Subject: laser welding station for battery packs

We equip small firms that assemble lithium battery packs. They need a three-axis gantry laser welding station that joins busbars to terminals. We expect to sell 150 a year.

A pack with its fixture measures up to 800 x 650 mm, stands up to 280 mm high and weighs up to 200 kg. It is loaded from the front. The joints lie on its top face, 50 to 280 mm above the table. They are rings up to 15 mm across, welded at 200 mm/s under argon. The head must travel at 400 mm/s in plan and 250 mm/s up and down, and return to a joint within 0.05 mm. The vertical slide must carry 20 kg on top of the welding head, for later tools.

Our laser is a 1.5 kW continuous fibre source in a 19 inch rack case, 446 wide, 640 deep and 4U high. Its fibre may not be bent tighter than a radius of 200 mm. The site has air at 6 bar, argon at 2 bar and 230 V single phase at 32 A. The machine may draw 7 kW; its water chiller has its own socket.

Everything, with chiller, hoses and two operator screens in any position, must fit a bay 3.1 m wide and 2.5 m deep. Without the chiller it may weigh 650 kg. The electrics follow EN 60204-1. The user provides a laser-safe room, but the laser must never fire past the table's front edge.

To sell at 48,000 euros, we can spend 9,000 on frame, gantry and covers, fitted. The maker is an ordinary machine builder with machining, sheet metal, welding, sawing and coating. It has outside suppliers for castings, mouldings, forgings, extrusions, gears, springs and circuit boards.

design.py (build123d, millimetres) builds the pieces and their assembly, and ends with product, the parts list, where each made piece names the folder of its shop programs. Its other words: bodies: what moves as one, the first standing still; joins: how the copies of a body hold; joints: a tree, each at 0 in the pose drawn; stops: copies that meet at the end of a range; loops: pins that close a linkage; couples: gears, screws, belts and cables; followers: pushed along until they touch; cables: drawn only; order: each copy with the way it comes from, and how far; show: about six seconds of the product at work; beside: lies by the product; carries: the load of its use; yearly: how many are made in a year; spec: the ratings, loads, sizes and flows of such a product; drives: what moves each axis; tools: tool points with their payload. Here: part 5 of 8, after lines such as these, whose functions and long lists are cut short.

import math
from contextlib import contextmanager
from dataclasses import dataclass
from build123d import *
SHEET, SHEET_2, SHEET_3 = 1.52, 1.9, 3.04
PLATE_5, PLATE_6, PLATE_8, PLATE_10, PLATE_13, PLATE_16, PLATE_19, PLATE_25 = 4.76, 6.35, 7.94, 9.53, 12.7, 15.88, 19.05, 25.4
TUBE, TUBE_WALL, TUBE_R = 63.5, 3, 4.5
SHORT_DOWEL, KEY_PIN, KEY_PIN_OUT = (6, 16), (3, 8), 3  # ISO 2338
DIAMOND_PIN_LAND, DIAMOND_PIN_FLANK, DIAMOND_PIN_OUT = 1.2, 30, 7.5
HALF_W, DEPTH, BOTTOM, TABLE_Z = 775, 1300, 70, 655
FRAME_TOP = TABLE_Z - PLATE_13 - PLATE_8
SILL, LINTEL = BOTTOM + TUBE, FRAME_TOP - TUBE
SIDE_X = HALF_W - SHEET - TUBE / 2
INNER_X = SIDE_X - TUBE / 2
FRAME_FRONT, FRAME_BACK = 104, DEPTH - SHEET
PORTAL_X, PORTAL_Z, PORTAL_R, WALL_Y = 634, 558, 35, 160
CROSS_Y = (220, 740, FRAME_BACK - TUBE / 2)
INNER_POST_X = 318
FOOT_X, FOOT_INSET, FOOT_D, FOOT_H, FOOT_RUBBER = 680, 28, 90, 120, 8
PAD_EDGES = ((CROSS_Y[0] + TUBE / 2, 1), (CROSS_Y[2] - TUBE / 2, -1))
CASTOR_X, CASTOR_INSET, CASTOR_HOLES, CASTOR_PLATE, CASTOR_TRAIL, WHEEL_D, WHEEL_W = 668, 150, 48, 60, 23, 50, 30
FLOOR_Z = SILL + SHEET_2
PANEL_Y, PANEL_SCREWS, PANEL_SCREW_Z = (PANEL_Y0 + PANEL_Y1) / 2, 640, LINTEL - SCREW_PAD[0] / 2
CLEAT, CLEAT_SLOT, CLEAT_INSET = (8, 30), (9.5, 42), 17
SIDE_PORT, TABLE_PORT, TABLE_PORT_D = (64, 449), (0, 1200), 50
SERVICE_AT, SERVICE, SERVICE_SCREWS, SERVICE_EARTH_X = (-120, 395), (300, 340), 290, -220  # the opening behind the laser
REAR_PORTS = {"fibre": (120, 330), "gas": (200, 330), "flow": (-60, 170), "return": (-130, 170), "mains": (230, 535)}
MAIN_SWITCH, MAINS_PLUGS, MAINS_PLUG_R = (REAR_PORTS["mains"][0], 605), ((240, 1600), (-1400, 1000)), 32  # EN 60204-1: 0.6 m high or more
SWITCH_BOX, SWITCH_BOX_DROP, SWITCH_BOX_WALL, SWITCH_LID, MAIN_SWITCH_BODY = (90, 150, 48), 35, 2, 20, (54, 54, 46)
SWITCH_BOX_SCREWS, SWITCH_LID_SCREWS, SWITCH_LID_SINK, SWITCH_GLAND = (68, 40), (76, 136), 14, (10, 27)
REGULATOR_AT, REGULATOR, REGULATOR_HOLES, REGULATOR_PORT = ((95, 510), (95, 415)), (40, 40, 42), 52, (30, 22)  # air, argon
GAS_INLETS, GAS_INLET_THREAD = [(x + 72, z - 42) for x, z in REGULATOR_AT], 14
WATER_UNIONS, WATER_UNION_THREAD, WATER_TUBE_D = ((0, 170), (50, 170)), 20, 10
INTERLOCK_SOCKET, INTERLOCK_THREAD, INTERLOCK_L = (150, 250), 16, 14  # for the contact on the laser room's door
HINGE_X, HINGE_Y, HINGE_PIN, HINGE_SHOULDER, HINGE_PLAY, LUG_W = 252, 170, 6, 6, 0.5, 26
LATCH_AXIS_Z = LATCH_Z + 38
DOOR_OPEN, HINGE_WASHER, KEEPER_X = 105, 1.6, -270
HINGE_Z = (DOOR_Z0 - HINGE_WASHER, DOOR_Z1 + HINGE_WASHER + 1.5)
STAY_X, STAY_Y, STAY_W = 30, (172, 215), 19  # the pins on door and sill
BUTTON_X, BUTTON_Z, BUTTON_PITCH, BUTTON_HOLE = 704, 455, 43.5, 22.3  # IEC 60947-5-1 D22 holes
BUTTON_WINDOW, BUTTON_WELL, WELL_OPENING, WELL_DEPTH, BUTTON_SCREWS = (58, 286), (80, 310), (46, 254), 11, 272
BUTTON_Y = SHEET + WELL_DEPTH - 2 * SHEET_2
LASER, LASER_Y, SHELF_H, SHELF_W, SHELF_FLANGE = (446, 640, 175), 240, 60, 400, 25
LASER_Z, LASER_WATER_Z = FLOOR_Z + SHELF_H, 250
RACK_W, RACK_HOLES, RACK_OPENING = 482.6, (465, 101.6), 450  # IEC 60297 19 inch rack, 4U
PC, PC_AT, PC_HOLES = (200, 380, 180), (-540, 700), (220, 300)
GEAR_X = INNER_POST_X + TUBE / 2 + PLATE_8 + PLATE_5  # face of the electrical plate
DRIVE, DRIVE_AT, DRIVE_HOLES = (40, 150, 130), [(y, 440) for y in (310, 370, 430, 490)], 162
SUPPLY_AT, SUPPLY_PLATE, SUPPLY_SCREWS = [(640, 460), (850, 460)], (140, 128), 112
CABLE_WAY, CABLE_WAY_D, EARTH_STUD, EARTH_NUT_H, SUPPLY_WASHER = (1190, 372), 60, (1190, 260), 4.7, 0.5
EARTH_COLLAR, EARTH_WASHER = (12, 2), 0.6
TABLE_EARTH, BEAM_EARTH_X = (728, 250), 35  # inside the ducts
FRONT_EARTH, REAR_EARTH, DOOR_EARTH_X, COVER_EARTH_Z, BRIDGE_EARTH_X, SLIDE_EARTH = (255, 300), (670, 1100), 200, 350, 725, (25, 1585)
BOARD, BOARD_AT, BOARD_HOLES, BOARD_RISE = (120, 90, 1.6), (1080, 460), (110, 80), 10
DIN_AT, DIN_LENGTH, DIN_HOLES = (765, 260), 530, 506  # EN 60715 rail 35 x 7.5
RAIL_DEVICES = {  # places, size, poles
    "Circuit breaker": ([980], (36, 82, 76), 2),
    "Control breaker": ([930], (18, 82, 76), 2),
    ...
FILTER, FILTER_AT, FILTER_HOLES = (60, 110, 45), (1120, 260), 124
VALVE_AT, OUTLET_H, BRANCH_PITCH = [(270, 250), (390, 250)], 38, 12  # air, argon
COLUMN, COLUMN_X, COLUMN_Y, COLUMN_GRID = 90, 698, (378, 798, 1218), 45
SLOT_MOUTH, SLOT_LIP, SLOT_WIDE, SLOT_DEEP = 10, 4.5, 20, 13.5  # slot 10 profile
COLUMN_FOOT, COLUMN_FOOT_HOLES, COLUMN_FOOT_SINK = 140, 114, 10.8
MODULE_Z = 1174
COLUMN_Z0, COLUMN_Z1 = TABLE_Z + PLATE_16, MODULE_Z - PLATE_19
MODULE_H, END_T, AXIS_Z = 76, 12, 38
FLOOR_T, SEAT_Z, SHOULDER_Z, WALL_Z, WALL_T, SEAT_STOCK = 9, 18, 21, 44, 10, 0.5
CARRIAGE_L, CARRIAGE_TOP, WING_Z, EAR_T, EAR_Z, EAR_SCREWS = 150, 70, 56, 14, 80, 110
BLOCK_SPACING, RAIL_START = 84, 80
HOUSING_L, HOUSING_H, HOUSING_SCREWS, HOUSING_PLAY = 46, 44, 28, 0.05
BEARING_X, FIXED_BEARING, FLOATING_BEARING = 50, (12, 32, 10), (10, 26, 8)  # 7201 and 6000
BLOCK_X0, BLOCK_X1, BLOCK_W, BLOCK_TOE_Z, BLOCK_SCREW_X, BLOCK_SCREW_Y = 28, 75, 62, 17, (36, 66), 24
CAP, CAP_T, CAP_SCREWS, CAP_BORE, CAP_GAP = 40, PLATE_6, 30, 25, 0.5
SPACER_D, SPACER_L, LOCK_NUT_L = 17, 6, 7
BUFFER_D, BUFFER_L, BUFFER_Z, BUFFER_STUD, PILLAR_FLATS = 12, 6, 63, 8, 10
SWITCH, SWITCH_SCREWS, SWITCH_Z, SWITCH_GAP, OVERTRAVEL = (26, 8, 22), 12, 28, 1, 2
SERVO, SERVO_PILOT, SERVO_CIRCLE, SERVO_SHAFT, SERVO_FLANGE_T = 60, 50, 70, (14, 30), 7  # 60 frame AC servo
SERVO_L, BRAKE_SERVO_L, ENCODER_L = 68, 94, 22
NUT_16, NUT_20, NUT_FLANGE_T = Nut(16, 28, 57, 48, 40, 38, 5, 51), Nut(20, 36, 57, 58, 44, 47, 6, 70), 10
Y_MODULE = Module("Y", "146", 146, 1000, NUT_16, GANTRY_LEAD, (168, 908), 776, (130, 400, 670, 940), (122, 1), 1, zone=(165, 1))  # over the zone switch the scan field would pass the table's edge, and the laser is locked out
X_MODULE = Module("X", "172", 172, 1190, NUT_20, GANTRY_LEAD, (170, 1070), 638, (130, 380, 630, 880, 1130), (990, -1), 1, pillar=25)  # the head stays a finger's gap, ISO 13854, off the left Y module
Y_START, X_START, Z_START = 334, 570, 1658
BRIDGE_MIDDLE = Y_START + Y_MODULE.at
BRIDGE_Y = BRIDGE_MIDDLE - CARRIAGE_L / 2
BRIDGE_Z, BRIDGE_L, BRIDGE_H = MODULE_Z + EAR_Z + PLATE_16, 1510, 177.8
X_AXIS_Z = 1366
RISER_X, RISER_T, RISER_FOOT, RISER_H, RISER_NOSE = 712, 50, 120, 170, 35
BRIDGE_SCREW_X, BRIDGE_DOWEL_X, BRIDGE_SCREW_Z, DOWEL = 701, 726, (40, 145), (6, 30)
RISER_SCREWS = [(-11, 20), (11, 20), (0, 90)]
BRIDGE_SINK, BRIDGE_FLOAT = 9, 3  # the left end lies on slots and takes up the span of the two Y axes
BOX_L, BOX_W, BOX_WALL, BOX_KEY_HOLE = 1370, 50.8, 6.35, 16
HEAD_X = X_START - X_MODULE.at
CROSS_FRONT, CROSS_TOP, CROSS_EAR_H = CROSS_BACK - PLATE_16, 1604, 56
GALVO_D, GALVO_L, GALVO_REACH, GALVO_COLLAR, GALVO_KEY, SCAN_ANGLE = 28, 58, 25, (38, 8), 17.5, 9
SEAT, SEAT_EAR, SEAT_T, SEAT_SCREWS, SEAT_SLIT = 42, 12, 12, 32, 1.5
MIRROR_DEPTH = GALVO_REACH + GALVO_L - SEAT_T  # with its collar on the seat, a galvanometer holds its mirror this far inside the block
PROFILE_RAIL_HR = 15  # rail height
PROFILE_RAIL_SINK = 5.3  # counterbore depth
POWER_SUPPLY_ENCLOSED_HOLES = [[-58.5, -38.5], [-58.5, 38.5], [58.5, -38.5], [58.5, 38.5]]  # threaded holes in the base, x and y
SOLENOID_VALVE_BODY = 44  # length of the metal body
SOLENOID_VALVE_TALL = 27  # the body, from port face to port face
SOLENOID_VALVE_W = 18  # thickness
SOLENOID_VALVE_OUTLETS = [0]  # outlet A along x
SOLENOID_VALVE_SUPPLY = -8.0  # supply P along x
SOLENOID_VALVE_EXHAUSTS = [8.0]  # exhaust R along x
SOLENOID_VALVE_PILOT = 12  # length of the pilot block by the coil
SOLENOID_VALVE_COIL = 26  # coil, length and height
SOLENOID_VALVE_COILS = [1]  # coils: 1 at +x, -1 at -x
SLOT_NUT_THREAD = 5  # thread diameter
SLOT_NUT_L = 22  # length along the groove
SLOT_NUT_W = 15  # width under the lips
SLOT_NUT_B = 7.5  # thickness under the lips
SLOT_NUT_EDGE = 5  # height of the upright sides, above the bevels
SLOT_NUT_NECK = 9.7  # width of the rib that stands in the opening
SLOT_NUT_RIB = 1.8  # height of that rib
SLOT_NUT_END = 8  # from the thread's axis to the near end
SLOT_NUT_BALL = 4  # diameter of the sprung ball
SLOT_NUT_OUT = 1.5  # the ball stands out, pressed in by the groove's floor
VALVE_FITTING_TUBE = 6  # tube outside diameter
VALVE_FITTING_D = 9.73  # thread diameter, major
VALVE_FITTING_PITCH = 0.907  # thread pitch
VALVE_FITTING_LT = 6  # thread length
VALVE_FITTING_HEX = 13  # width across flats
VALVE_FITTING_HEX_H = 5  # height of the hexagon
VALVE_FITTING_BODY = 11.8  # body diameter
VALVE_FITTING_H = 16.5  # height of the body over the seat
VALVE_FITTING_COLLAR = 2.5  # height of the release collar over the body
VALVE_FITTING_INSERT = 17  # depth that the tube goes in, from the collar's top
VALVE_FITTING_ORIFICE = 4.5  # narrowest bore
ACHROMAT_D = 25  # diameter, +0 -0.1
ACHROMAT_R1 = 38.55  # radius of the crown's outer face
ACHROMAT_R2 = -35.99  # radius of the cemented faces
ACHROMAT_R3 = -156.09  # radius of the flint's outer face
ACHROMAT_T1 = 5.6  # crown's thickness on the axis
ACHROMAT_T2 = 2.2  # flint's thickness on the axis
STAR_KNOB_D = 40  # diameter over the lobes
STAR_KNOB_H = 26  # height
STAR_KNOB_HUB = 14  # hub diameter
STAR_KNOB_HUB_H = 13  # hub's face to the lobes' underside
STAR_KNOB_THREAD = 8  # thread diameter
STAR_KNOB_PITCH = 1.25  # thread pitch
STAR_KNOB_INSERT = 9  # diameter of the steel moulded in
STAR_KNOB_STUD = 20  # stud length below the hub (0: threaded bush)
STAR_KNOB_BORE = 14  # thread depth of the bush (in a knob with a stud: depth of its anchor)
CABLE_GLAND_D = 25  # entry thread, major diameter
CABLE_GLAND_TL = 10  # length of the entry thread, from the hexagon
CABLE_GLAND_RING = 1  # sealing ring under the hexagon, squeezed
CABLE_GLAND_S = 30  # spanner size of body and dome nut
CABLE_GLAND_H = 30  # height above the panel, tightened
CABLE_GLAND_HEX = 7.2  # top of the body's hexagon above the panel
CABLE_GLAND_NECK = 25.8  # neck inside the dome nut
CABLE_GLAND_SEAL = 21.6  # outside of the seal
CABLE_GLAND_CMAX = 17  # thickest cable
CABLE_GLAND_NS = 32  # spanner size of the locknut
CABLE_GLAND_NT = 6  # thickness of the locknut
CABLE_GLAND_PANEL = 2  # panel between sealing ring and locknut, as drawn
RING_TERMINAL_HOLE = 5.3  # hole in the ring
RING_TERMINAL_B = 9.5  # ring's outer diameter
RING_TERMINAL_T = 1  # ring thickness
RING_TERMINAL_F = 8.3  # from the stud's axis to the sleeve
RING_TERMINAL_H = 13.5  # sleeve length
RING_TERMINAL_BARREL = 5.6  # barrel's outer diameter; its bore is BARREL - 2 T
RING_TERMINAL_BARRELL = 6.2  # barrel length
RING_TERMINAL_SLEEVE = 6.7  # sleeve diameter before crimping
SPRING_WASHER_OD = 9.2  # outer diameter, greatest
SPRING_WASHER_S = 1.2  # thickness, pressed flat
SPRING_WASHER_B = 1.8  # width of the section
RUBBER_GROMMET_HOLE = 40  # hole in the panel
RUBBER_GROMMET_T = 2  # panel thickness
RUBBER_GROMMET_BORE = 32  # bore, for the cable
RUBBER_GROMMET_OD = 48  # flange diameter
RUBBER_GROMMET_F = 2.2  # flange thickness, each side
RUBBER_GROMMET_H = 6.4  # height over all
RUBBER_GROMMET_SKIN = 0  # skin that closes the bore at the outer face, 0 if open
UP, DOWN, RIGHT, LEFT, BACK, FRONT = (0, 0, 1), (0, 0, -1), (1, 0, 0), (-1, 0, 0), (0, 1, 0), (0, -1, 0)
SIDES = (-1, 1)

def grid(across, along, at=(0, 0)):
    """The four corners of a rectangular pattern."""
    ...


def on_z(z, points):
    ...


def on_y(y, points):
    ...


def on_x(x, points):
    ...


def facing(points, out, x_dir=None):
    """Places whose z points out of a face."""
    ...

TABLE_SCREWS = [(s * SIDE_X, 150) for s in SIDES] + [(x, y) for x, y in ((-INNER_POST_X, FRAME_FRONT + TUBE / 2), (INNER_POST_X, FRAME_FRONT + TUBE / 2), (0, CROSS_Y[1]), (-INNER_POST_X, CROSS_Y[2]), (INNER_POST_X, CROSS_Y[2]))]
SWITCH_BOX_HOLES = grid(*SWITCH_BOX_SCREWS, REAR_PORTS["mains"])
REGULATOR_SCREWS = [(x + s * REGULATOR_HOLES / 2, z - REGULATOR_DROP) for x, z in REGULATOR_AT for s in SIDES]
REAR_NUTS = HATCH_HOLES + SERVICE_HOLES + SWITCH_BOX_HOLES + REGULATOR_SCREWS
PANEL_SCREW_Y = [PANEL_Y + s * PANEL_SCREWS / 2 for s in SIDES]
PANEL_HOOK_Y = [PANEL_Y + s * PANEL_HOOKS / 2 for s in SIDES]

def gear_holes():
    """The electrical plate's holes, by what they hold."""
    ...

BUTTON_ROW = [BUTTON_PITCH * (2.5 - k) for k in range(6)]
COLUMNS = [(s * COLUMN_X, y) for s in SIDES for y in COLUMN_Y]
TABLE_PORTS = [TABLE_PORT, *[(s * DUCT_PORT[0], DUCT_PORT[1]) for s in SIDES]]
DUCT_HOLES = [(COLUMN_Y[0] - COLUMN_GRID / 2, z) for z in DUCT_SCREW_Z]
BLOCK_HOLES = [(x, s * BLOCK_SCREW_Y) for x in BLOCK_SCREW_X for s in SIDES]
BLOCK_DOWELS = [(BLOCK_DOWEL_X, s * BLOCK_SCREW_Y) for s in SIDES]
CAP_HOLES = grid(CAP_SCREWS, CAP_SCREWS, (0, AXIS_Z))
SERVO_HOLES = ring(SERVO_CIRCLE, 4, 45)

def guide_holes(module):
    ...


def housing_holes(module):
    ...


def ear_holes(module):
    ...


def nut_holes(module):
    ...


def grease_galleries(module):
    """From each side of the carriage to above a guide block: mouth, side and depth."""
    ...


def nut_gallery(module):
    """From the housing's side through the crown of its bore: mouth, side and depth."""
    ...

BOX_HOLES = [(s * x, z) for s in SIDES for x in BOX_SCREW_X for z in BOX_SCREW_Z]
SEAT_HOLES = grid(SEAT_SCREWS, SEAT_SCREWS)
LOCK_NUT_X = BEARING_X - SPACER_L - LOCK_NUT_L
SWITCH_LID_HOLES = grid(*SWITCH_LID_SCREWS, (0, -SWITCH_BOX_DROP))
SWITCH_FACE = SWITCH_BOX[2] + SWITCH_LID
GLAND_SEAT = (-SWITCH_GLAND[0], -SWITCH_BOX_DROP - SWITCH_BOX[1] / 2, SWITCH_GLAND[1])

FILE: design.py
def make_solenoid_valve_coil():
    with BuildPart() as coil:
        for side in SOLENOID_VALVE_COILS:
            x, top = side * (SOLENOID_VALVE_BODY / 2 + SOLENOID_VALVE_PILOT), SOLENOID_VALVE_TALL / 2 - 1
            with Locations((x + side * (SOLENOID_VALVE_COIL / 2 + 0.1), top - SOLENOID_VALVE_COIL / 2, SOLENOID_VALVE_W / 2)):
                Box(SOLENOID_VALVE_COIL - 0.2, SOLENOID_VALVE_COIL, SOLENOID_VALVE_W - 0.4)
            with Locations((x + side * (SOLENOID_VALVE_COIL / 2 + 0.5), top + 13, SOLENOID_VALVE_W / 2)):
                Box(SOLENOID_VALVE_COIL - 1, 26, SOLENOID_VALVE_W - 2)  # the plug
            with Locations(Location((x + side * (SOLENOID_VALVE_COIL + 2), top + 15, SOLENOID_VALVE_W / 2), (0, 90, 0))):
                Cylinder(0.36 * SOLENOID_VALVE_W, 12)  # its cable gland
                Cylinder(3.5, 13, mode=Mode.SUBTRACT)
            with Locations(Location((x + side * (SOLENOID_VALVE_COIL + 1.5), top - SOLENOID_VALVE_COIL / 2, SOLENOID_VALVE_W / 2), (0, 90, 0))):
                Cylinder(0.34 * SOLENOID_VALVE_W, 5)  # the nut that holds the coil
            with Locations((x + side * SOLENOID_VALVE_COIL / 2, top + 26, SOLENOID_VALVE_W / 2)):
                with Locations(Rotation(90, 0, 0)):
                    Cylinder(2.5, 3, mode=Mode.SUBTRACT)  # the plug's screw, sunk
        chamfer(coil.edges().filter_by(Axis.Y), 0.8)
    return coil.part


def make_slot_nut_nut():
    low = SLOT_NUT_W / 2 - (SLOT_NUT_B - SLOT_NUT_EDGE)  # half the width of the underside, between 45 degree bevels
    with BuildPart() as nut:
        with BuildSketch(Plane.YZ.offset(-SLOT_NUT_END)):
            with BuildLine():
                Polyline((-SLOT_NUT_W / 2, 0), (-SLOT_NUT_W / 2, -SLOT_NUT_EDGE), (-low, -SLOT_NUT_B), (low, -SLOT_NUT_B), (SLOT_NUT_W / 2, -SLOT_NUT_EDGE), (SLOT_NUT_W / 2, 0),
                         (SLOT_NUT_NECK / 2, 0), (SLOT_NUT_NECK / 2, SLOT_NUT_RIB), (-SLOT_NUT_NECK / 2, SLOT_NUT_RIB), (-SLOT_NUT_NECK / 2, 0), close=True)
            make_face()
        extrude(amount=SLOT_NUT_L)
        with Locations((SLOT_NUT_L - SLOT_NUT_END - SLOT_NUT_BALL / 2 - 0.6, 0, SLOT_NUT_BALL / 2 - SLOT_NUT_B - SLOT_NUT_OUT)):
            Sphere(SLOT_NUT_BALL / 2)  # the sprung ball, which presses on the groove's floor
        Cylinder(SLOT_NUT_THREAD / 2, 4 * SLOT_NUT_B, mode=Mode.SUBTRACT)
    return nut.part


def make_valve_fitting_body():
    up, down = (Align.CENTER, Align.CENTER, Align.MIN), (Align.CENTER, Align.CENTER, Align.MAX)
    with BuildPart() as body:
        Cylinder(VALVE_FITTING_BODY / 2, VALVE_FITTING_H, align=up)
        chamfer(body.faces().sort_by(Axis.Z)[-1].edges(), 0.6)
        with BuildSketch():
            RegularPolygon(VALVE_FITTING_HEX / 2, 6, major_radius=False)
        extrude(amount=VALVE_FITTING_HEX_H)
        Cylinder(VALVE_FITTING_D / 2, VALVE_FITTING_LT, align=down)
        chamfer(body.faces().sort_by(Axis.Z)[0].edges(), VALVE_FITTING_PITCH * 0.6)
        Cylinder(VALVE_FITTING_ORIFICE / 2, 2 * VALVE_FITTING_H + 2 * VALVE_FITTING_LT, mode=Mode.SUBTRACT)
        with Locations((0, 0, VALVE_FITTING_H)):
            Cylinder(VALVE_FITTING_TUBE / 2 + 0.1, VALVE_FITTING_INSERT - VALVE_FITTING_COLLAR, align=down, mode=Mode.SUBTRACT)  # the tube stops here
            Cylinder(VALVE_FITTING_TUBE / 2 + 1, 6, align=down, mode=Mode.SUBTRACT)  # room for the collar's sleeve
    return body.part


def make_valve_fitting_collar():
    up = (Align.CENTER, Align.CENTER, Align.MIN)
    with BuildPart() as collar:
        with Locations((0, 0, VALVE_FITTING_H - 4.5)):
            Cylinder(VALVE_FITTING_TUBE / 2 + 0.95, 4.5 + VALVE_FITTING_COLLAR, align=up)
        with Locations((0, 0, VALVE_FITTING_H + 1.1)):
            Cylinder(VALVE_FITTING_TUBE / 2 + 2, VALVE_FITTING_COLLAR - 1.1, align=up)
        chamfer(collar.faces().sort_by(Axis.Z)[-1].edges(), 0.3)
        with Locations((0, 0, VALVE_FITTING_H)):
            Cylinder(VALVE_FITTING_TUBE / 2 + 0.1, 20, mode=Mode.SUBTRACT)
    return collar.part


def achromat_helper(top, r_top, low, r_low):
    """A lens between two round faces: their heights on the axis and their radii, a radius above 0 being centred below."""
    drop = lambda r, y: r - math.copysign(math.sqrt(r * r - y * y), r)
    with BuildPart() as lens:
        with BuildSketch(Plane.XZ):
            with BuildLine():
                a = ThreePointArc(*[(y, top - drop(r_top, y)) for y in (0, ACHROMAT_D / 4, ACHROMAT_D / 2)])
                b = ThreePointArc(*[(y, low - drop(r_low, y)) for y in (0, ACHROMAT_D / 4, ACHROMAT_D / 2)])
                Line(a @ 0, b @ 0)
                Line(a @ 1, b @ 1)
            make_face()
        revolve(axis=Axis.Z)
    return lens.part


def make_achromat_flint():
    back = ACHROMAT_R3 + math.sqrt(ACHROMAT_R3**2 - ACHROMAT_D**2 / 4)  # the rear vertex stands below the edge
    return achromat_helper(back + ACHROMAT_T2, ACHROMAT_R2, back, ACHROMAT_R3)


def make_achromat_crown():
    glue = ACHROMAT_R3 + math.sqrt(ACHROMAT_R3**2 - ACHROMAT_D**2 / 4) + ACHROMAT_T2
    return achromat_helper(glue + ACHROMAT_T1, ACHROMAT_R1, glue, ACHROMAT_R2)


def make_star_knob_knob():
    with BuildPart() as knob:
        with BuildSketch(Plane.XY.offset(STAR_KNOB_HUB_H)) as star:
            Circle(STAR_KNOB_D / 2)
            with PolarLocations(STAR_KNOB_D * 0.56, 7):
                Circle(STAR_KNOB_D * 0.15, mode=Mode.SUBTRACT)
            fillet(star.vertices(), STAR_KNOB_D * 0.06)
        extrude(amount=STAR_KNOB_H - STAR_KNOB_HUB_H)
        with Locations((0, 0, STAR_KNOB_H - STAR_KNOB_D * 0.9)):
            Sphere(STAR_KNOB_D * 0.9, mode=Mode.INTERSECT)  # domed top
        fillet(knob.faces().sort_by(Axis.Z)[-1].edges(), STAR_KNOB_D * 0.03)
        Cylinder(STAR_KNOB_HUB / 2, STAR_KNOB_HUB_H, align=(Align.CENTER, Align.CENTER, Align.MIN))
        Cylinder(STAR_KNOB_INSERT / 2, STAR_KNOB_BORE + 1, align=(Align.CENTER, Align.CENTER, Align.MIN), mode=Mode.SUBTRACT)
    return knob.part


def make_star_knob_insert():
    with BuildPart() as insert:
        Cylinder(STAR_KNOB_INSERT / 2, STAR_KNOB_BORE + 1, align=(Align.CENTER, Align.CENTER, Align.MIN))
        if STAR_KNOB_STUD:
            Cylinder(STAR_KNOB_THREAD / 2, STAR_KNOB_STUD, align=(Align.CENTER, Align.CENTER, Align.MAX))
            chamfer(insert.edges().sort_by(Axis.Z)[0], STAR_KNOB_PITCH * 0.6)
        else:
            Cylinder(STAR_KNOB_THREAD / 2, STAR_KNOB_BORE, align=(Align.CENTER, Align.CENTER, Align.MIN), mode=Mode.SUBTRACT)
    return insert.part


def cable_gland_helper(s, z, h):
    with BuildPart() as hexagon:
        with Locations((0, 0, z)):
            Cylinder(0.578 * s, h, align=(Align.CENTER, Align.CENTER, Align.MIN))
        chamfer(hexagon.faces().sort_by(Axis.Z)[-1].edges(), 0.05 * s)
        with BuildSketch(Plane.XY.offset(z)):
            RegularPolygon(s / 2, 6, major_radius=False)
        extrude(amount=h, mode=Mode.INTERSECT)
    return hexagon.part


def make_cable_gland_body():
    r, top, end = CABLE_GLAND_D / 2, 0.66 * CABLE_GLAND_H, CABLE_GLAND_RING - CABLE_GLAND_TL
    with BuildPart() as body:
        add(cable_gland_helper(CABLE_GLAND_S, CABLE_GLAND_RING, CABLE_GLAND_HEX - CABLE_GLAND_RING))
        with BuildSketch(Plane.XZ):  # entry thread below, neck for the dome nut above
            Polygon((0, end), (r - 0.7, end), (r, end + 0.7), (r, CABLE_GLAND_RING + 0.5), (CABLE_GLAND_NECK / 2, CABLE_GLAND_RING + 0.5), (CABLE_GLAND_NECK / 2, top), (0, top), align=None)
        revolve(axis=Axis.Z)
        with BuildSketch(Plane.XZ):  # cable bore, and the pocket of the seal
            Polygon((0, -CABLE_GLAND_TL - 1), (CABLE_GLAND_CMAX / 2 + 0.4, -CABLE_GLAND_TL - 1), (CABLE_GLAND_CMAX / 2 + 0.4, CABLE_GLAND_HEX), (CABLE_GLAND_SEAL / 2, CABLE_GLAND_HEX), (CABLE_GLAND_SEAL / 2, top + 1), (0, top + 1), align=None)
        revolve(axis=Axis.Z, mode=Mode.SUBTRACT)
    return body.part


def make_cable_gland_seal():
    with BuildPart() as seal:
        with BuildSketch(Plane.XZ):
            Polygon((CABLE_GLAND_CMAX / 2, CABLE_GLAND_HEX), (CABLE_GLAND_SEAL / 2 - 0.05, CABLE_GLAND_HEX), (CABLE_GLAND_SEAL / 2 - 0.05, 0.7 * CABLE_GLAND_H), (CABLE_GLAND_CMAX / 2 + 0.6, 0.93 * CABLE_GLAND_H), (CABLE_GLAND_CMAX / 2, 0.93 * CABLE_GLAND_H), align=None)
        revolve(axis=Axis.Z)
        with BuildSketch():  # the sealing ring under the hexagon
            Circle(CABLE_GLAND_S / 2)
            Circle(CABLE_GLAND_D / 2 + 0.1, mode=Mode.SUBTRACT)
        extrude(amount=CABLE_GLAND_RING)
    return seal.part


def make_cable_gland_dome_nut():
    low, mouth = CABLE_GLAND_HEX + 1, CABLE_GLAND_CMAX / 2 + 0.7
    with BuildPart() as nut:
        add(cable_gland_helper(CABLE_GLAND_S, low, 0.64 * CABLE_GLAND_H - low))
        with BuildSketch(Plane.XZ):  # the rounded dome
            with BuildLine():
                Polyline((0, low), (0.48 * CABLE_GLAND_S, low), (0.48 * CABLE_GLAND_S, 0.7 * CABLE_GLAND_H))
                RadiusArc((0.48 * CABLE_GLAND_S, 0.7 * CABLE_GLAND_H), (mouth + 0.5, CABLE_GLAND_H), -0.42 * CABLE_GLAND_S)
                Polyline((mouth + 0.5, CABLE_GLAND_H), (0, CABLE_GLAND_H), (0, low))
            make_face()
        revolve(axis=Axis.Z)
        with BuildSketch(Plane.XZ):  # thread, then the cone that squeezes the seal
            Polygon((0, low - 1), (CABLE_GLAND_NECK / 2 + 0.05, low - 1), (CABLE_GLAND_NECK / 2 + 0.05, 0.67 * CABLE_GLAND_H), (CABLE_GLAND_SEAL / 2, 0.7 * CABLE_GLAND_H + 0.1), (mouth, 0.93 * CABLE_GLAND_H), (mouth, CABLE_GLAND_H + 1), (0, CABLE_GLAND_H + 1), align=None)
        revolve(axis=Axis.Z, mode=Mode.SUBTRACT)
    return nut.part


def make_cable_gland_locknut():
    with BuildPart() as nut:
        add(cable_gland_helper(CABLE_GLAND_NS, CABLE_GLAND_PANEL, CABLE_GLAND_NT), rotation=(180, 0, 0))
        Cylinder(CABLE_GLAND_D / 2 + 0.05, 4 * CABLE_GLAND_H, mode=Mode.SUBTRACT)
    return nut.part


def make_ring_terminal_terminal():
    with BuildPart() as terminal:
        with BuildSketch():
            Circle(RING_TERMINAL_B / 2)
            with Locations((RING_TERMINAL_F / 2 - 0.1, 0)):
                Rectangle(RING_TERMINAL_F - 0.2, 0.85 * RING_TERMINAL_BARREL)  # the neck, which runs into the barrel
            Circle(RING_TERMINAL_HOLE / 2, mode=Mode.SUBTRACT)
        extrude(amount=RING_TERMINAL_T)
        with BuildSketch(Plane.YZ.offset(RING_TERMINAL_F - 0.8)):
            with Locations((0, RING_TERMINAL_BARREL / 2)):
                Circle(RING_TERMINAL_BARREL / 2)
                Circle(RING_TERMINAL_BARREL / 2 - RING_TERMINAL_T, mode=Mode.SUBTRACT)
        extrude(amount=RING_TERMINAL_BARRELL)
    return terminal.part


def make_ring_terminal_sleeve():
    with BuildPart() as sleeve:
        with BuildSketch(Plane.YZ.offset(RING_TERMINAL_F)):
            with Locations((0, RING_TERMINAL_BARREL / 2)):
                Circle(RING_TERMINAL_SLEEVE / 2)
                Circle(RING_TERMINAL_BARREL / 2 + 0.03, mode=Mode.SUBTRACT)
        extrude(amount=RING_TERMINAL_H)
        fillet(sleeve.edges().filter_by(GeomType.CIRCLE).group_by(Axis.X)[-1].sort_by(SortBy.RADIUS)[-1], 0.2)
    return sleeve.part


def make_spring_washer_washer():
    with BuildPart() as washer:
        Cylinder(SPRING_WASHER_OD / 2, SPRING_WASHER_S, align=(Align.CENTER, Align.CENTER, Align.MIN))
        Cylinder(SPRING_WASHER_OD / 2 - SPRING_WASHER_B, 3 * SPRING_WASHER_S, mode=Mode.SUBTRACT)
        with Locations(Location((SPRING_WASHER_OD / 2, 0, SPRING_WASHER_S / 2), (30, 0, 0))):  # the slanting split
            Box(SPRING_WASHER_OD / 2, 0.12 * SPRING_WASHER_B + 0.1, 4 * SPRING_WASHER_S, mode=Mode.SUBTRACT)
    return washer.part


def make_rubber_grommet_grommet():
    with BuildPart() as grommet:
        with Locations((0, 0, RUBBER_GROMMET_F / 2), (0, 0, -RUBBER_GROMMET_T - RUBBER_GROMMET_F / 2)):
            Cylinder(RUBBER_GROMMET_OD / 2, RUBBER_GROMMET_F)
        fillet(grommet.edges(), 0.4 * RUBBER_GROMMET_F)
        with Locations((0, 0, -RUBBER_GROMMET_T / 2)):
            Cylinder(RUBBER_GROMMET_HOLE / 2, RUBBER_GROMMET_T)  # the groove that the panel sits in
        with Locations((0, 0, RUBBER_GROMMET_F - RUBBER_GROMMET_SKIN)):
            Cylinder(RUBBER_GROMMET_BORE / 2, RUBBER_GROMMET_H - RUBBER_GROMMET_SKIN, align=(Align.CENTER, Align.CENTER, Align.MAX), mode=Mode.SUBTRACT)
        rims = grommet.edges().filter_by(GeomType.CIRCLE).filter_by(lambda e: abs(e.radius - RUBBER_GROMMET_BORE / 2) < 0.01).sort_by(Axis.Z)
        fillet(rims[:1] if RUBBER_GROMMET_SKIN else rims, 0.2 * RUBBER_GROMMET_F)
    return grommet.part


# Assembly: where each copy stands, the body that carries it, and its step in the order

PLACES, BODIES, SCREWS, EARTH_LUGS = {}, {"base": []}, {}, {}
STEPS, JOINS, JOINTS, COUPLES, LOOPS, STOPS, FOLLOWERS = [[]], [], [], [], [], [], []
ORIGIN = Location()
SCREW_KINDS = {"Cap": "ISO4762", "Button": "ISO7380", "Countersunk": "ISO10642"}  # on the gantry and the head, each is fitted with medium thread locker


def spot(frame, point):
    return [round(v, 3) for v in (frame * Pos(*point)).position]


def heading(frame, way):
    return [round(v, 6) + 0.0 for v in (frame * Pos(*way)).position - frame.position]


def join(kind, these, those):
    """Joins two lists of copies pair by pair; a list of one serves for all."""
    JOINS.extend([these[k % len(these)], those[k % len(those)], kind] for k in range(max(len(these), len(those))))


@dataclass(frozen=True)
class Bench:
    """Puts pieces onto a body, in the coordinates of a frame."""

    body: str
    frame: Location = None

    @property
    def at(self):
        return self.frame or ORIGIN

    def on(self, body):
        return Bench(body, self.frame)

    def within(self, place):
        return Bench(self.body, self.at * place)

    def copies(self, piece, places=(ORIGIN,)):
        had = PLACES.setdefault(piece, [])
        names = [f"{piece}-{len(had) + k + 1}" for k in range(len(places))]
        had += [self.at * (place if isinstance(place, Location) else Pos(*place)) for place in places]
        BODIES.setdefault(self.body, []).extend(names)
        return names

    def step(self, names, way, travel=80, then=()):
        """then: the further moves by which a piece inside the cabinet gets out."""
        moves = {"path": [heading(self.at, move) for move in ([travel * v for v in way], *then)]} if then else {"from": heading(self.at, way), "travel": travel}
        STEPS[-1].append({"put": names, **moves})
        return names

    def fit(self, piece, way, places=(ORIGIN,), travel=80, then=()):
        return self.step(self.copies(piece, places), way, travel, then)

    def unit(self, pieces, way, places=(ORIGIN,), travel=80):
        """The parts of a bought unit come in one step; gives the copies of the first."""
        return self.step([name for piece in pieces for name in self.copies(piece, places)], way, travel)[: len(places)]

    def screws(self, size, length, points, out, kind="Cap", then=()):
        piece = f"{kind} screw M{size}x{length}"
        SCREWS[piece] = {"bought": f"{SCREW_KINDS[kind]} M{size}x{length}"}
        return self.fit(piece, out, facing(points, out), length + 5, then)

    def dowels(self, points, out, holder, piece="Short dowel", proud=SHORT_DOWEL[1] / 2, x_dir=None):
        """m6 pins driven into H7 holes with retaining compound; a transition fit."""
        tips = [Vector(point) + Vector(out) * proud for point in points]
        join("press", self.fit(piece, out, facing(tips, [-v for v in out], x_dir), 40), holder)

    def diamond_pins(self, points, out, holder, free):
        """Pressed in with a keyed punch, turned so that the piece on them can shift along free."""
        self.dowels(points, out, holder, "Diamond pin", DIAMOND_PIN_OUT, free)

    def pin_pair(self, points, out, holder):
        """A dowel places the piece; a diamond pin, relieved toward the dowel, keeps it from turning."""
        first, second = points
        self.dowels([first], out, holder)
        self.diamond_pins([second], out, holder, tuple(Vector(second) - Vector(first)))

    @contextmanager
    def group(self, name, way, travel=150, then=()):
        STEPS.append([])
        yield
        steps = STEPS.pop()
        STEPS[-1].append({"group": name, "steps": steps})
        self.step([f"@{name}"], way, travel, then)


def hinge(name, on, at, axis, **more):
    JOINTS.append({"name": name, "type": "hinge", "on": on, "moves": name, "at": at, "axis": axis, **more})


BASE, LIFT_OUT = Bench("base"), (0, 0, TABLE_Z)


def fit_earth_lugs(stud, seat, **turns):
    """Lugs, named after where their wires go, and a lock washer; gives the height of the nut or head."""
    for k, (name, turn) in enumerate(turns.items()):
        place = Location((0, 0, seat + k * RING_TERMINAL_T), (0, 0, turn))
        stud.unit(["Earth lug", "Earth lug sleeve"], UP, [place], 15)
        EARTH_LUGS.setdefault(name, []).append(stud.at * place)
    top = seat + len(turns) * RING_TERMINAL_T
    stud.fit("Earth lock washer", UP, [(0, 0, top)], 15)
    return top + SPRING_WASHER_S


def wire_weld_stud(stud, **turns):
    stud.fit("Nut M5", UP, [(0, 0, fit_earth_lugs(stud, EARTH_COLLAR[1], **turns))])


def earth_cover(stud, cover, name):
    join("weld", stud.fit("Earth weld stud", UP), cover)
    wire_weld_stud(stud, **{name: 0})


def earth_screw(seat, name):
    """Its seat and thread are masked from the anodising."""
    seat.fit("Serrated washer", UP, travel=15)
    seat.screws(5, 12, [(0, 0, fit_earth_lugs(seat, EARTH_WASHER, **{name: 0}))], UP)


FRAME_EARTHS = on_z(FLOOR_Z, [FRONT_EARTH, (SERVICE_EARTH_X, REAR_EARTH[1]), *[(s * REAR_EARTH[0], REAR_EARTH[1]) for s in SIDES]])

def weld_cabinet():
    """MIG fillets on the frame, stitch welds on the skins; the table's pads lie on a flat jig. The whole is powder coated afterwards."""
    low, high = BOTTOM + TUBE / 2, FRAME_TOP - TUBE / 2
    bottoms = BASE.fit("Side rail", UP, [(s * SIDE_X, 0, low) for s in SIDES])
    sills = BASE.fit("Cross rail", UP, [(0, y, low) for y in CROSS_Y])
    corners = BASE.fit("Post", UP, [(s * SIDE_X, y, 0) for y in (FRAME_FRONT + TUBE / 2, CROSS_Y[2]) for s in SIDES])
    lefts = BASE.fit("Post", UP, [(-INNER_POST_X, y, 0) for y in CROSS_Y[::2]])
    rights = BASE.fit("Post", UP, [(INNER_POST_X, y, 0) for y in CROSS_Y[::2]])
    join("weld", corners, bottoms)
    join("weld", lefts + rights, sills[::2])
    pads = BASE.fit("Foot pad", DOWN, [Location(Plane((s * INNER_X, y, BOTTOM + PLATE_16 / 2), (-s, 0, 0), (0, 0, -s * way))) for y, way in PAD_EDGES for s in SIDES])
    join("weld", pads, bottoms)
    join("weld", pads, [sills[0], sills[0], sills[2], sills[2]])
    join("weld", BASE.fit("Middle pad", DOWN, [Location((0, y, BOTTOM), (0, 0, 90 - 90 * way)) for y, way in PAD_EDGES]), sills[::2])
    with BASE.group("floor", UP, 500):
        floor = BASE.fit("Floor", UP, [(0, 0, SILL)])
        join("press", BASE.fit("Clinch nut", DOWN, facing(on_z(SILL, grid(*PC_HOLES, PC_AT)), DOWN)), floor)
        join("weld", BASE.fit("Earth weld stud", UP, FRAME_EARTHS), floor)
    join("weld", floor, bottoms + sills[::2])
    join("weld", BASE.fit("Laser shelf", UP, [(0, LASER_Y, FLOOR_Z)]), floor)
    strips = [Location(Plane((0, LASER_Y + PLATE_6 * (s > 0), LASER_Z + LASER[2] / 2), (s, 0, 0), (0, -s, 0))) for s in SIDES]
    join("weld", BASE.fit("Rack strip", FRONT, strips), [lefts[0], rights[0]])
    join("weld", BASE.fit("Screw pad", RIGHT, facing(on_x(INNER_POST_X + TUBE / 2, gear_holes()["posts"]), RIGHT)), [rights[0]] * 2 + [rights[1]] * 2)
    join("weld", BASE.fit("Hinge lug", UP, [(STAY_X, STAY_Y[1], SILL)]), sills[:1])
    tops = BASE.fit("Side rail", UP, [(s * SIDE_X, 0, high) for s in SIDES])
    lintels = BASE.fit("Cross rail", UP, [(0, y, high) for y in (FRAME_FRONT + TUBE / 2, *CROSS_Y)])
    join("weld", corners, tops)
    join("weld", lefts + rights, lintels[1::2])
    for s, bottom, top in zip(SIDES, bottoms, tops):
        join("weld", sills, [bottom])
        join("weld", lintels, [top])
        join("weld", BASE.fit("Panel cleat", (s, 0, 0), [(s * (HALF_W - CLEAT_INSET), y, SILL) for y in PANEL_SCREW_Y]), [bottom])  # fillets of 3 across the two ends only, where the panel's slot leaves 6
        join("weld", BASE.fit("Screw pad", (s, 0, 0), facing([(s * (HALF_W - SHEET), y, PANEL_SCREW_Z) for y in PANEL_SCREW_Y], (-s, 0, 0), UP)), [top])
        join("weld", BASE.fit("Panel hook", (s, 0, 0), [Location((s * HALF_W, y, LINTEL), (0, 0, 90 - 90 * s)) for y in PANEL_HOOK_Y]), [top])
        column_pads = BASE.fit("Column pad", UP, [(s * COLUMN_X, y, FRAME_TOP) for y in COLUMN_Y])
        join("weld", column_pads, [top])
        join("weld", column_pads[1:], lintels[2:])
    pads = BASE.fit("Screw pad", UP, [Location((x, y, FRAME_TOP), (0, 0, 90 * (abs(x) < INNER_X))) for x, y in TABLE_SCREWS])
    join("weld", pads, tops + [lintels[k] for k in (0, 0, 2, 3, 3)])
    backing = BASE.fit("Arm backing", RIGHT, [(HALF_W - SHEET, 0, 0)])
    join("weld", backing, [tops[1], corners[1]])
    with BASE.group("front wall", FRONT, 300):
        wall = BASE.fit("Front wall", FRONT)
        join("weld", BASE.fit("Hinge lug", BACK, [(HINGE_X, HINGE_Y, z) for z in (HINGE_Z[0] - PLATE_8, HINGE_Z[1])]), wall)
        join("weld", BASE.fit("Door keeper", BACK, [(KEEPER_X, WALL_Y, LATCH_AXIS_Z)]), wall)
    join("weld", wall, sills[:1])
    with BASE.group("portal", FRONT, 300):
        fascia = BASE.fit("Fascia", FRONT)
        recess = BASE.within(facing([(BUTTON_X, SHEET + WELL_DEPTH, BUTTON_Z)], FRONT)[0])
        with recess.group("button well", DOWN, 80):
            well = recess.fit("Button well", UP)
            join("press", recess.fit("Clinch nut", DOWN, facing([(0, s * BUTTON_SCREWS / 2, 0) for s in SIDES], DOWN)), well)
        join("weld", well, fascia)
        reveal = BASE.fit("Reveal", BACK, travel=200)
    join("weld", reveal, fascia + wall)
    join("weld", fascia, lintels[:1] + backing)
    join("weld", BASE.fit("Left skin", LEFT, [(-HALF_W, 0, 0)]), [bottoms[0], tops[0], *fascia])
    join("weld", BASE.fit("Right skin", RIGHT, [(HALF_W - SHEET, 0, 0)]), [bottoms[1], tops[1], *fascia])
    with BASE.group("rear skin", BACK):
        skin = BASE.fit("Rear skin", BACK, [(0, DEPTH, 0)])
        join("press", BASE.fit("Clinch nut", FRONT, facing(on_y(FRAME_BACK, REAR_NUTS), FRONT)), skin)
    join("weld", skin, [sills[2], lintels[3]])


def fit_feet():
    feet = [(x, y + way * FOOT_INSET) for y, way in PAD_EDGES for x in (-FOOT_X, 0, FOOT_X)]
    BASE.fit("Nut M16", DOWN, facing(on_z(BOTTOM, feet), DOWN))
    BASE.unit(["Levelling foot", "Foot rubber"], DOWN, on_z(0, feet))
    castors = [(s * CASTOR_X, y + way * CASTOR_INSET) for y, way in PAD_EDGES for s in SIDES]
    BASE.unit(["Castor fork", "Castor wheel"], DOWN, facing(on_z(BOTTOM, castors), UP, BACK))
    BASE.screws(6, 16, [p for at in castors for p in on_z(BOTTOM - 3, grid(CASTOR_HOLES, CASTOR_HOLES, at))], DOWN)


def fit_earth_stud(stud):
    """The incoming earth lies under the one that goes on to the earth terminals."""
    stud.fit("Earth stud", DOWN, facing([(0, 0, -PLATE_5)], DOWN))
    stud.fit("Nut M5", UP)
    stud.fit("Nut M5", UP, [(0, 0, fit_earth_lugs(stud, EARTH_NUT_H, mains=90, terminals=-90))])


def fit_supply(supply, piece):
    with supply.group(piece.lower(), UP):
        supply.fit("Supply plate", UP)
        supply.unit([piece, f"{piece} cover"], UP, [(0, 0, SHEET_3)])
        supply.fit("Washer M3", DOWN, facing(on_z(0, POWER_SUPPLY_ENCLOSED_HOLES), DOWN))
        supply.screws(3, 5, on_z(-SUPPLY_WASHER, POWER_SUPPLY_ENCLOSED_HOLES), DOWN)


def fit_valve(valve, gas, outlet):
    port = lambda x, out: facing([(x, out[1] * SOLENOID_VALVE_TALL / 2, SOLENOID_VALVE_W / 2)], out)
    with valve.group(f"{gas} valve", UP):
        valve.unit(["Gas valve", "Gas valve ends", "Gas valve coil"], UP)
        valve.unit(["Valve fitting", "Valve fitting collar"], FRONT, port(SOLENOID_VALVE_SUPPLY, FRONT))
        valve.fit("Silencer", FRONT, port(SOLENOID_VALVE_EXHAUSTS[0], FRONT))
        valve.fit(outlet, BACK, port(SOLENOID_VALVE_OUTLETS[0], BACK))


def fit_electrics():
    at = gear_holes()
    mounted = lambda points: facing(on_x(GEAR_X, points), RIGHT)
    front, middle, *rear = [BASE.within(Pos(*point)) for point in FRAME_EARTHS]
    wire_weld_stud(front, frame=90, door=-90)
    wire_weld_stud(middle, service=90)
    for stud in rear:
        wire_weld_stud(stud, hatch=90, panel=-90)
    with BASE.group("electrical plate", RIGHT, 150):
        BASE.fit("Electrical plate", RIGHT, [(GEAR_X, 0, 0)])
        BASE.fit("Servo drive", RIGHT, mounted(DRIVE_AT))
        BASE.fit("Mains filter", RIGHT, mounted([FILTER_AT]))
        BASE.screws(4, 8, on_x(GEAR_X + 2, at["drives"] + at["filter"]), RIGHT)
        fit_earth_stud(BASE.within(mounted([EARTH_STUD])[0]))
        BASE.fit("Cable way grommet", RIGHT, mounted([CABLE_WAY]))
        for place, piece in zip(mounted(SUPPLY_AT), ("Control supply", "Scanner supply")):
            fit_supply(BASE.within(place), piece)
        BASE.screws(4, 8, on_x(GEAR_X + SHEET_3, at["supply plates"]), RIGHT)
        rail = BASE.fit("DIN rail", RIGHT, mounted([DIN_AT]))
        BASE.screws(4, 6, on_x(GEAR_X + 1, at["rail"]), RIGHT)
        for piece, (places, *_) in RAIL_DEVICES.items():
            join("snap", BASE.fit(piece, RIGHT, mounted([(y, DIN_AT[1]) for y in places])), rail)
        for place, gas, outlet in zip(mounted(VALVE_AT), ("air", "argon"), ("Air branch", "Argon throttle")):
            fit_valve(BASE.within(place), gas, outlet)
        BASE.screws(3, 25, on_x(GEAR_X + SOLENOID_VALVE_W, at["valves"]), RIGHT)
        BASE.fit("Board standoff", RIGHT, mounted(at["board"]))
        BASE.fit("IO board", RIGHT, facing(on_x(GEAR_X + BOARD_RISE, [BOARD_AT]), RIGHT))
        BASE.screws(3, 6, on_x(GEAR_X + BOARD_RISE + BOARD[2], at["board"]), RIGHT, "Button")
    for pair, way in ((at["posts"][:2], 1), (at["posts"][2:], -1)):
        BASE.screws(6, 12, on_x(GEAR_X, pair), RIGHT, "Button", [(200, 0, 0), (0, 100 * way, 0), LIFT_OUT])
    BASE.fit("Industrial PC", LEFT, on_z(FLOOR_Z, [PC_AT]), 450)
    BASE.screws(4, 8, on_z(FLOOR_Z + 2, grid(*PC_HOLES, PC_AT)), UP)
    BASE.fit("Laser source", FRONT, [(0, LASER_Y, LASER_Z)], 1000)
    BASE.screws(5, 10, on_y(LASER_Y - 3, grid(*RACK_HOLES, (0, LASER_Z + LASER[2] / 2))), FRONT, "Button")
    BASE.fit("Grommet", BACK, facing(on_y(DEPTH, REAR_PORTS.values()), BACK))
    BASE.fit("Grommet", RIGHT, facing(on_x(HALF_W, [SIDE_PORT]), RIGHT))
    for piece, points in (("Gas inlet", GAS_INLETS), ("Water union", WATER_UNIONS), ("Interlock socket", [INTERLOCK_SOCKET])):
        BASE.fit(piece, BACK, facing(on_y(DEPTH, points), BACK))
        BASE.fit(f"{piece} nut", FRONT, facing(on_y(FRAME_BACK, points), FRONT))
    BASE.fit("Gas regulator", BACK, facing(on_y(DEPTH, REGULATOR_AT), BACK, LEFT))
    BASE.screws(4, 8, on_y(DEPTH + 2, REGULATOR_SCREWS), BACK)


def fit_main_switch():
    switch = BASE.within(facing(on_y(DEPTH, [MAIN_SWITCH]), BACK, LEFT)[0])
    gland = facing([GLAND_SEAT], FRONT)
    with switch.group("main switch box", UP):
        contacts = switch.fit("Main switch", UP)
        switch.unit(["Mains gland", "Gland seal", "Gland dome nut"], FRONT, gland)
        switch.fit("Gland locknut", BACK, gland, CABLE_GLAND_TL, [(0, 0, SWITCH_FACE)])
    BASE.screws(4, 8, on_y(DEPTH + SWITCH_BOX_WALL, SWITCH_BOX_HOLES), BACK)
    switch.fit("Main switch plate", UP)
    switch.screws(4, 12, on_z(SWITCH_FACE - SWITCH_LID_SINK, SWITCH_LID_HOLES), UP)
    knob = switch.on("main switch").fit("Main switch knob", UP)
    hinge("main switch", "base", spot(switch.at, (0, 0, SWITCH_BOX[2])), FRONT, range=[0, 90], holds_by=contacts + knob)


def fit_buttons():
    panel = BASE.within(facing([(BUTTON_X, BUTTON_Y, BUTTON_Z)], FRONT)[0])
    stop, *buttons = [Location((0, y, 0), (0, 0, 90)) for y in BUTTON_ROW]
    with panel.group("button panel", UP):
        panel.fit("Button plate", UP)
        panel.unit(["Emergency stop", "Emergency stop head"], UP, [stop])
        panel.unit(["Push button barrel", "Push button"], UP, buttons)
        panel.fit("Emergency stop nut", DOWN, [stop])
        panel.fit("Push button nut", DOWN, buttons)
        panel.fit("Emergency stop contacts", DOWN, [stop])
        panel.fit("Push button contacts", DOWN, buttons)
    panel.screws(4, 8, [(0, s * BUTTON_SCREWS / 2, 0) for s in SIDES], UP, "Button")


def fit_columns():
    BASE.fit("Table", UP, [(0, 0, TABLE_Z)])
    BASE.screws(6, 20, on_z(TABLE_Z, TABLE_SCREWS), UP, "Countersunk")
    BASE.fit("Table grommet", UP, on_z(TABLE_Z, TABLE_PORTS))
    for k, (x, y) in enumerate(COLUMNS):
        with BASE.group(f"column {k + 1}", UP):
            BASE.fit("Column", UP, [(x, y, COLUMN_Z0)])
            BASE.fit("Column foot", DOWN, [(x, y, TABLE_Z)])
            BASE.screws(10, 25, on_z(TABLE_Z + 10.5, grid(COLUMN_GRID, COLUMN_GRID, (x, y))), DOWN)
    BASE.screws(8, 25, [p for at in COLUMNS for p in on_z(COLUMN_Z0 - COLUMN_FOOT_SINK, grid(COLUMN_FOOT_HOLES, COLUMN_FOOT_HOLES, at))], UP)  # the left row is tightened once the bridge has been run from end to end
    earth_screw(BASE.within(Location((*TABLE_EARTH, TABLE_Z), (0, 0, 90))), "table")
    for y, z in DUCT_HOLES:
        BASE.fit("Slot nut", UP, [facing([(side * COLUMN_X + s * (COLUMN / 2 - SLOT_LIP), y, z)], (s, 0, 0), UP)[0] for side in SIDES for s in SIDES], 500)
    BASE.fit("Beam plate", UP, [(s * COLUMN_X, 0, MODULE_Z) for s in SIDES])
    BASE.screws(10, 25, [p for at in COLUMNS for p in on_z(MODULE_Z - 11, grid(COLUMN_GRID, COLUMN_GRID, at))], UP)
    for side, name in zip(SIDES, ("left duct", "right duct")):
        duct = BASE.within(Pos(side * COLUMN_X, 0, 0))
        earth_screw(duct.within(facing([(-side * BEAM_EARTH_X, Y_START - END_T, MODULE_Z - PLATE_19 / 2)], FRONT, DOWN)[0]), "beam")
        with duct.group(name, FRONT, 200):
            join("weld", duct.fit("Duct front", FRONT), duct.fit("Duct cheek", LEFT, [(-COLUMN / 2 - SHEET, 0, 0)]) + duct.fit("Duct cheek", RIGHT, [(COLUMN / 2, 0, 0)]))
        for s in SIDES:
            duct.screws(5, 12, on_x(s * (COLUMN / 2 + SHEET), DUCT_HOLES), (s, 0, 0), "Button")


def fit_module(module, label, fixed, carriage_body, sense, motor="Servo", plug=BACK):
    """Builds a linear module on its support; sense says whether its axis counts along the trough or against it."""
    name, size, nut = module.name, module.size, module.nut
    spinning, moving = fixed.on(f"{label} screw"), fixed.on(carriage_body).within(Pos(module.at, 0, 0))
    axial = lambda x, x_dir=BACK: facing([(x, 0, AXIS_Z)], RIGHT, x_dir)

    def bearing(kind, x, way):
        fixed.step(fixed.copies(f"{kind} bearing outer", axial(x)) + spinning.copies(f"{kind} bearing inner", axial(x)), way)

    with fixed.group(f"{label} trough", UP, 80):
        bed = fixed.fit(f"{name} trough", UP)
        for points, out in ((on_z(FLOOR_T, BLOCK_DOWELS), UP), (on_x(0, module.end_dowels), LEFT), (on_x(module.length, module.end_dowels), RIGHT)):
            fixed.pin_pair(points, out, bed)
    fixed.screws(6, 20, on_z(FLOOR_T, module.fixing_holes), UP)
    fixed.fit(f"{name} rail", UP, [(module.rail_middle, s * module.rail_y, SEAT_Z) for s in SIDES])
    fixed.screws(4, 16, [(x, s * module.rail_y, SEAT_Z + PROFILE_RAIL_HR - PROFILE_RAIL_SINK) for x in module.rail_holes for s in SIDES], UP)
    for end in SIDES:
        moving.fit("Guide block", RIGHT, [(end * BLOCK_SPACING / 2, s * module.rail_y, SEAT_Z) for s in SIDES], module.length - module.at + 100)
    with fixed.group(f"{label} screw set", UP):
        fixed.fit("Bearing block", UP)
        fixed.fit("End buffer", RIGHT, facing([(BLOCK_X1, 0, BUFFER_Z)], RIGHT))
        bearing("Fixed", BEARING_X + FIXED_BEARING[2], LEFT)
        bearing("Fixed", BEARING_X, LEFT)
        with fixed.group(f"{label} screw and nut", RIGHT):
            screw, ball_nut_copy = fixed.step(spinning.copies(f"{name} ball screw", axial(0)) + moving.copies(f"{name} ball nut", axial(-HOUSING_L / 2)), RIGHT)
            moving.fit(f"Nut housing {size}", RIGHT, travel=module.length - module.at + 60)
            moving.screws(nut.bolt, 20, on_x(-HOUSING_L / 2 - NUT_FLANGE_T, nut_holes(module)), LEFT)
            moving.fit("Grease nipple", BACK, facing(nut_gallery(module)[:1], BACK), 20)
        spinning.fit("Bearing spacer", LEFT, axial(BEARING_X - SPACER_L))
        spinning.fit("Bearing lock nut", LEFT, axial(LOCK_NUT_X))
        fixed.fit("Bearing cap", LEFT, axial(BEARING_X - CAP_T))
        fixed.screws(4, 12, on_x(BEARING_X - CAP_T, CAP_HOLES), LEFT)
    fixed.screws(6, 16, on_z(BLOCK_TOE_Z, BLOCK_HOLES[:2]), UP)
    fixed.screws(6, 40, on_z(CARRIAGE_TOP - 29, BLOCK_HOLES[2:]), UP)
    fixed.fit(f"End plate {size}", RIGHT, [(module.length, 0, 0)])
    fixed.screws(4, 16, on_x(module.length + END_T - 4.4, module.trough_ports), RIGHT)
    if module.pillar:
        fixed.fit("Buffer pillar", LEFT, facing([(module.length, 0, BUFFER_Z)], LEFT), 20)
    fixed.fit("End buffer", LEFT, facing([(module.length - module.pillar, 0, BUFFER_Z)], LEFT), 20)
    bearing("Floating", module.length, RIGHT)
    join("snap", spinning.fit("Circlip", RIGHT, axial(module.length + FLOATING_BEARING[2])), [screw])
    coupling = spinning.fit("Coupling", LEFT, axial(0))
    fixed.fit(f"Motor plate {size}", LEFT)
    fixed.screws(4, 16, on_x(4.4 - END_T, module.trough_ports), LEFT)
    back = END_T + (SERVO_L if motor == "Servo" else BRAKE_SERVO_L)
    stator, rotor, _ = fixed.step(fixed.copies(motor, axial(-END_T, plug)) + spinning.copies(f"{motor} rotor", axial(-END_T)) + fixed.copies(f"{motor} encoder", axial(-back, plug)), LEFT)
    fixed.screws(5, 16, [(-END_T - SERVO_FLANGE_T, y, AXIS_Z + z) for y, z in SERVO_HOLES], LEFT)
    join("clamp", coupling, [screw, rotor])  # a key reaches its screws between trough and cover
    with moving.group(f"{label} carriage", UP):
        moving.fit(f"Carriage {size}", UP)
        for s in SIDES:
            moving.fit("Grease nipple", (0, s, 0), facing([mouth for mouth, side, _ in grease_galleries(module) if side == s], (0, s, 0)), 20)
    moving.screws(5, 12, on_z(CARRIAGE_TOP - 5.2, housing_holes(module)), UP)
    moving.screws(4, 20, on_z(CARRIAGE_TOP - 8, guide_holes(module)), UP)  # tightened last, beside the bearing block, where the screw centres nut and carriage
    for x, side in module.switches:
        fixed.fit("Proximity switch", (0, side, 0), [Location((x, side * module.half, 0), (0, 0, 90 - 90 * side))], 10)
        fixed.screws(3, 10, [(x + s * SWITCH_SCREWS / 2, side * (module.half + SWITCH[1] - 3), SWITCH_Z) for s in SIDES], (0, side, 0))
    fixed.fit(f"{name} cover", UP)
    fixed.screws(4, 16, on_x(4.4 - END_T, module.cover_ports), LEFT)
    fixed.screws(4, 16, on_x(module.length + END_T - 4.4, module.cover_ports), RIGHT)
    hinge(spinning.body, fixed.body, spot(fixed.at, (BEARING_X + FIXED_BEARING[2], 0, AXIS_Z)), heading(fixed.at, RIGHT))
    COUPLES.append({"follows": spinning.body, "drive": name.lower(), "ratio": -sense * 360 / module.lead, "between": [screw, ball_nut_copy], "unit": True})
    return [stator, rotor]


def add_axis(module, fixed, carriage_body, sense):
    JOINTS.append({"name": module.name.lower(), "type": "slide", "on": fixed.body, "moves": carriage_body, "at": spot(fixed.at, (module.at, 0, AXIS_Z)), "axis": heading(fixed.at, (sense, 0, 0)), "range": sorted(sense * (end - module.at) for end in module.stroke)})


def fit_bridge():
    bridge = Bench("bridge")
    low_pin, high_pin = [(BRIDGE_DOWEL_X, BRIDGE_Z + z) for z in BRIDGE_SCREW_Z]
    for side, hand in zip(SIDES, ("Left", "Right")):
        with bridge.group(f"{hand.lower()} bridge foot", UP):
            bridge.fit(f"{hand} saddle", UP, [(side * COLUMN_X, BRIDGE_MIDDLE, BRIDGE_Z - PLATE_16)])
            upright = bridge.fit(f"{hand} riser", UP, [(side * RISER_X, BRIDGE_Y + PLATE_25, BRIDGE_Z)])
            if side > 0:
                bridge.diamond_pins(on_y(BRIDGE_Y + PLATE_25, [high_pin]), FRONT, upright, UP)
            bridge.screws(8, 20, [(side * RISER_X + x, BRIDGE_Y + PLATE_25 + y, BRIDGE_Z - PLATE_16 + 8.4) for x, y in RISER_SCREWS], DOWN)
        bridge.screws(6, 20, [(side * COLUMN_X + v, BRIDGE_MIDDLE + u, BRIDGE_Z - 6.4) for u, v in ear_holes(Y_MODULE)], UP)
    plate = bridge.fit("Bridge plate", FRONT, [(0, BRIDGE_Y, BRIDGE_Z)])
    bridge.dowels(on_y(BRIDGE_Y, [low_pin]), FRONT, plate, "Dowel", -3)  # at the right end only
    bridge.screws(8, 30, [(s * BRIDGE_SCREW_X, BRIDGE_Y + BRIDGE_SINK, BRIDGE_Z + z) for s in SIDES for z in BRIDGE_SCREW_Z], FRONT)
    box = bridge.within(Pos(0, BRIDGE_Y + PLATE_25, BRIDGE_Z))
    box.fit("Bridge box", BACK, travel=150)
    box.screws(8, 20, on_y(BOX_WALL, BOX_HOLES), BACK, then=[(0, BOX_W, 0)])


def fit_cross_plate():
    slide = Bench("cross slide", Pos(HEAD_X, 0, 0))
    slide.fit("Cross plate", FRONT, [(0, CROSS_FRONT, 0)])
    slide.screws(6, 20, [(u, CROSS_FRONT + 6.4, X_AXIS_Z + v) for u, v in ear_holes(X_MODULE)], FRONT)


def fit_galvanometer(head, name, seat, mirror):
    clamp, middle = head.within(seat), (0, 0, -MIRROR_DEPTH)
    holder = clamp.fit("Galvanometer seat", UP)
    clamp.dowels([(-GALVO_KEY, 0, SEAT_T)], UP, holder, "Key pin", KEY_PIN_OUT)
    motor = clamp.step(clamp.copies("Galvanometer", [middle]) + clamp.on(name).copies(mirror, [Location(middle, (0, 0, -45))]), UP, 120)
    clamp.screws(4, 20, [((SEAT + SEAT_EAR) / 2, SEAT / 2 - 11, SEAT_T / 2)], BACK)
    clamp.screws(3, 20, on_z(SEAT_T, SEAT_HOLES), UP)
    join("clamp", holder, motor[:1])
    hinge(name, head.body, spot(clamp.at, (0, 0, GALVO_REACH - MIRROR_DEPTH)), heading(clamp.at, UP), range=[-SCAN_ANGLE, SCAN_ANGLE])
    return motor


FITTING = ["Push-in fitting", "Fitting collar"]
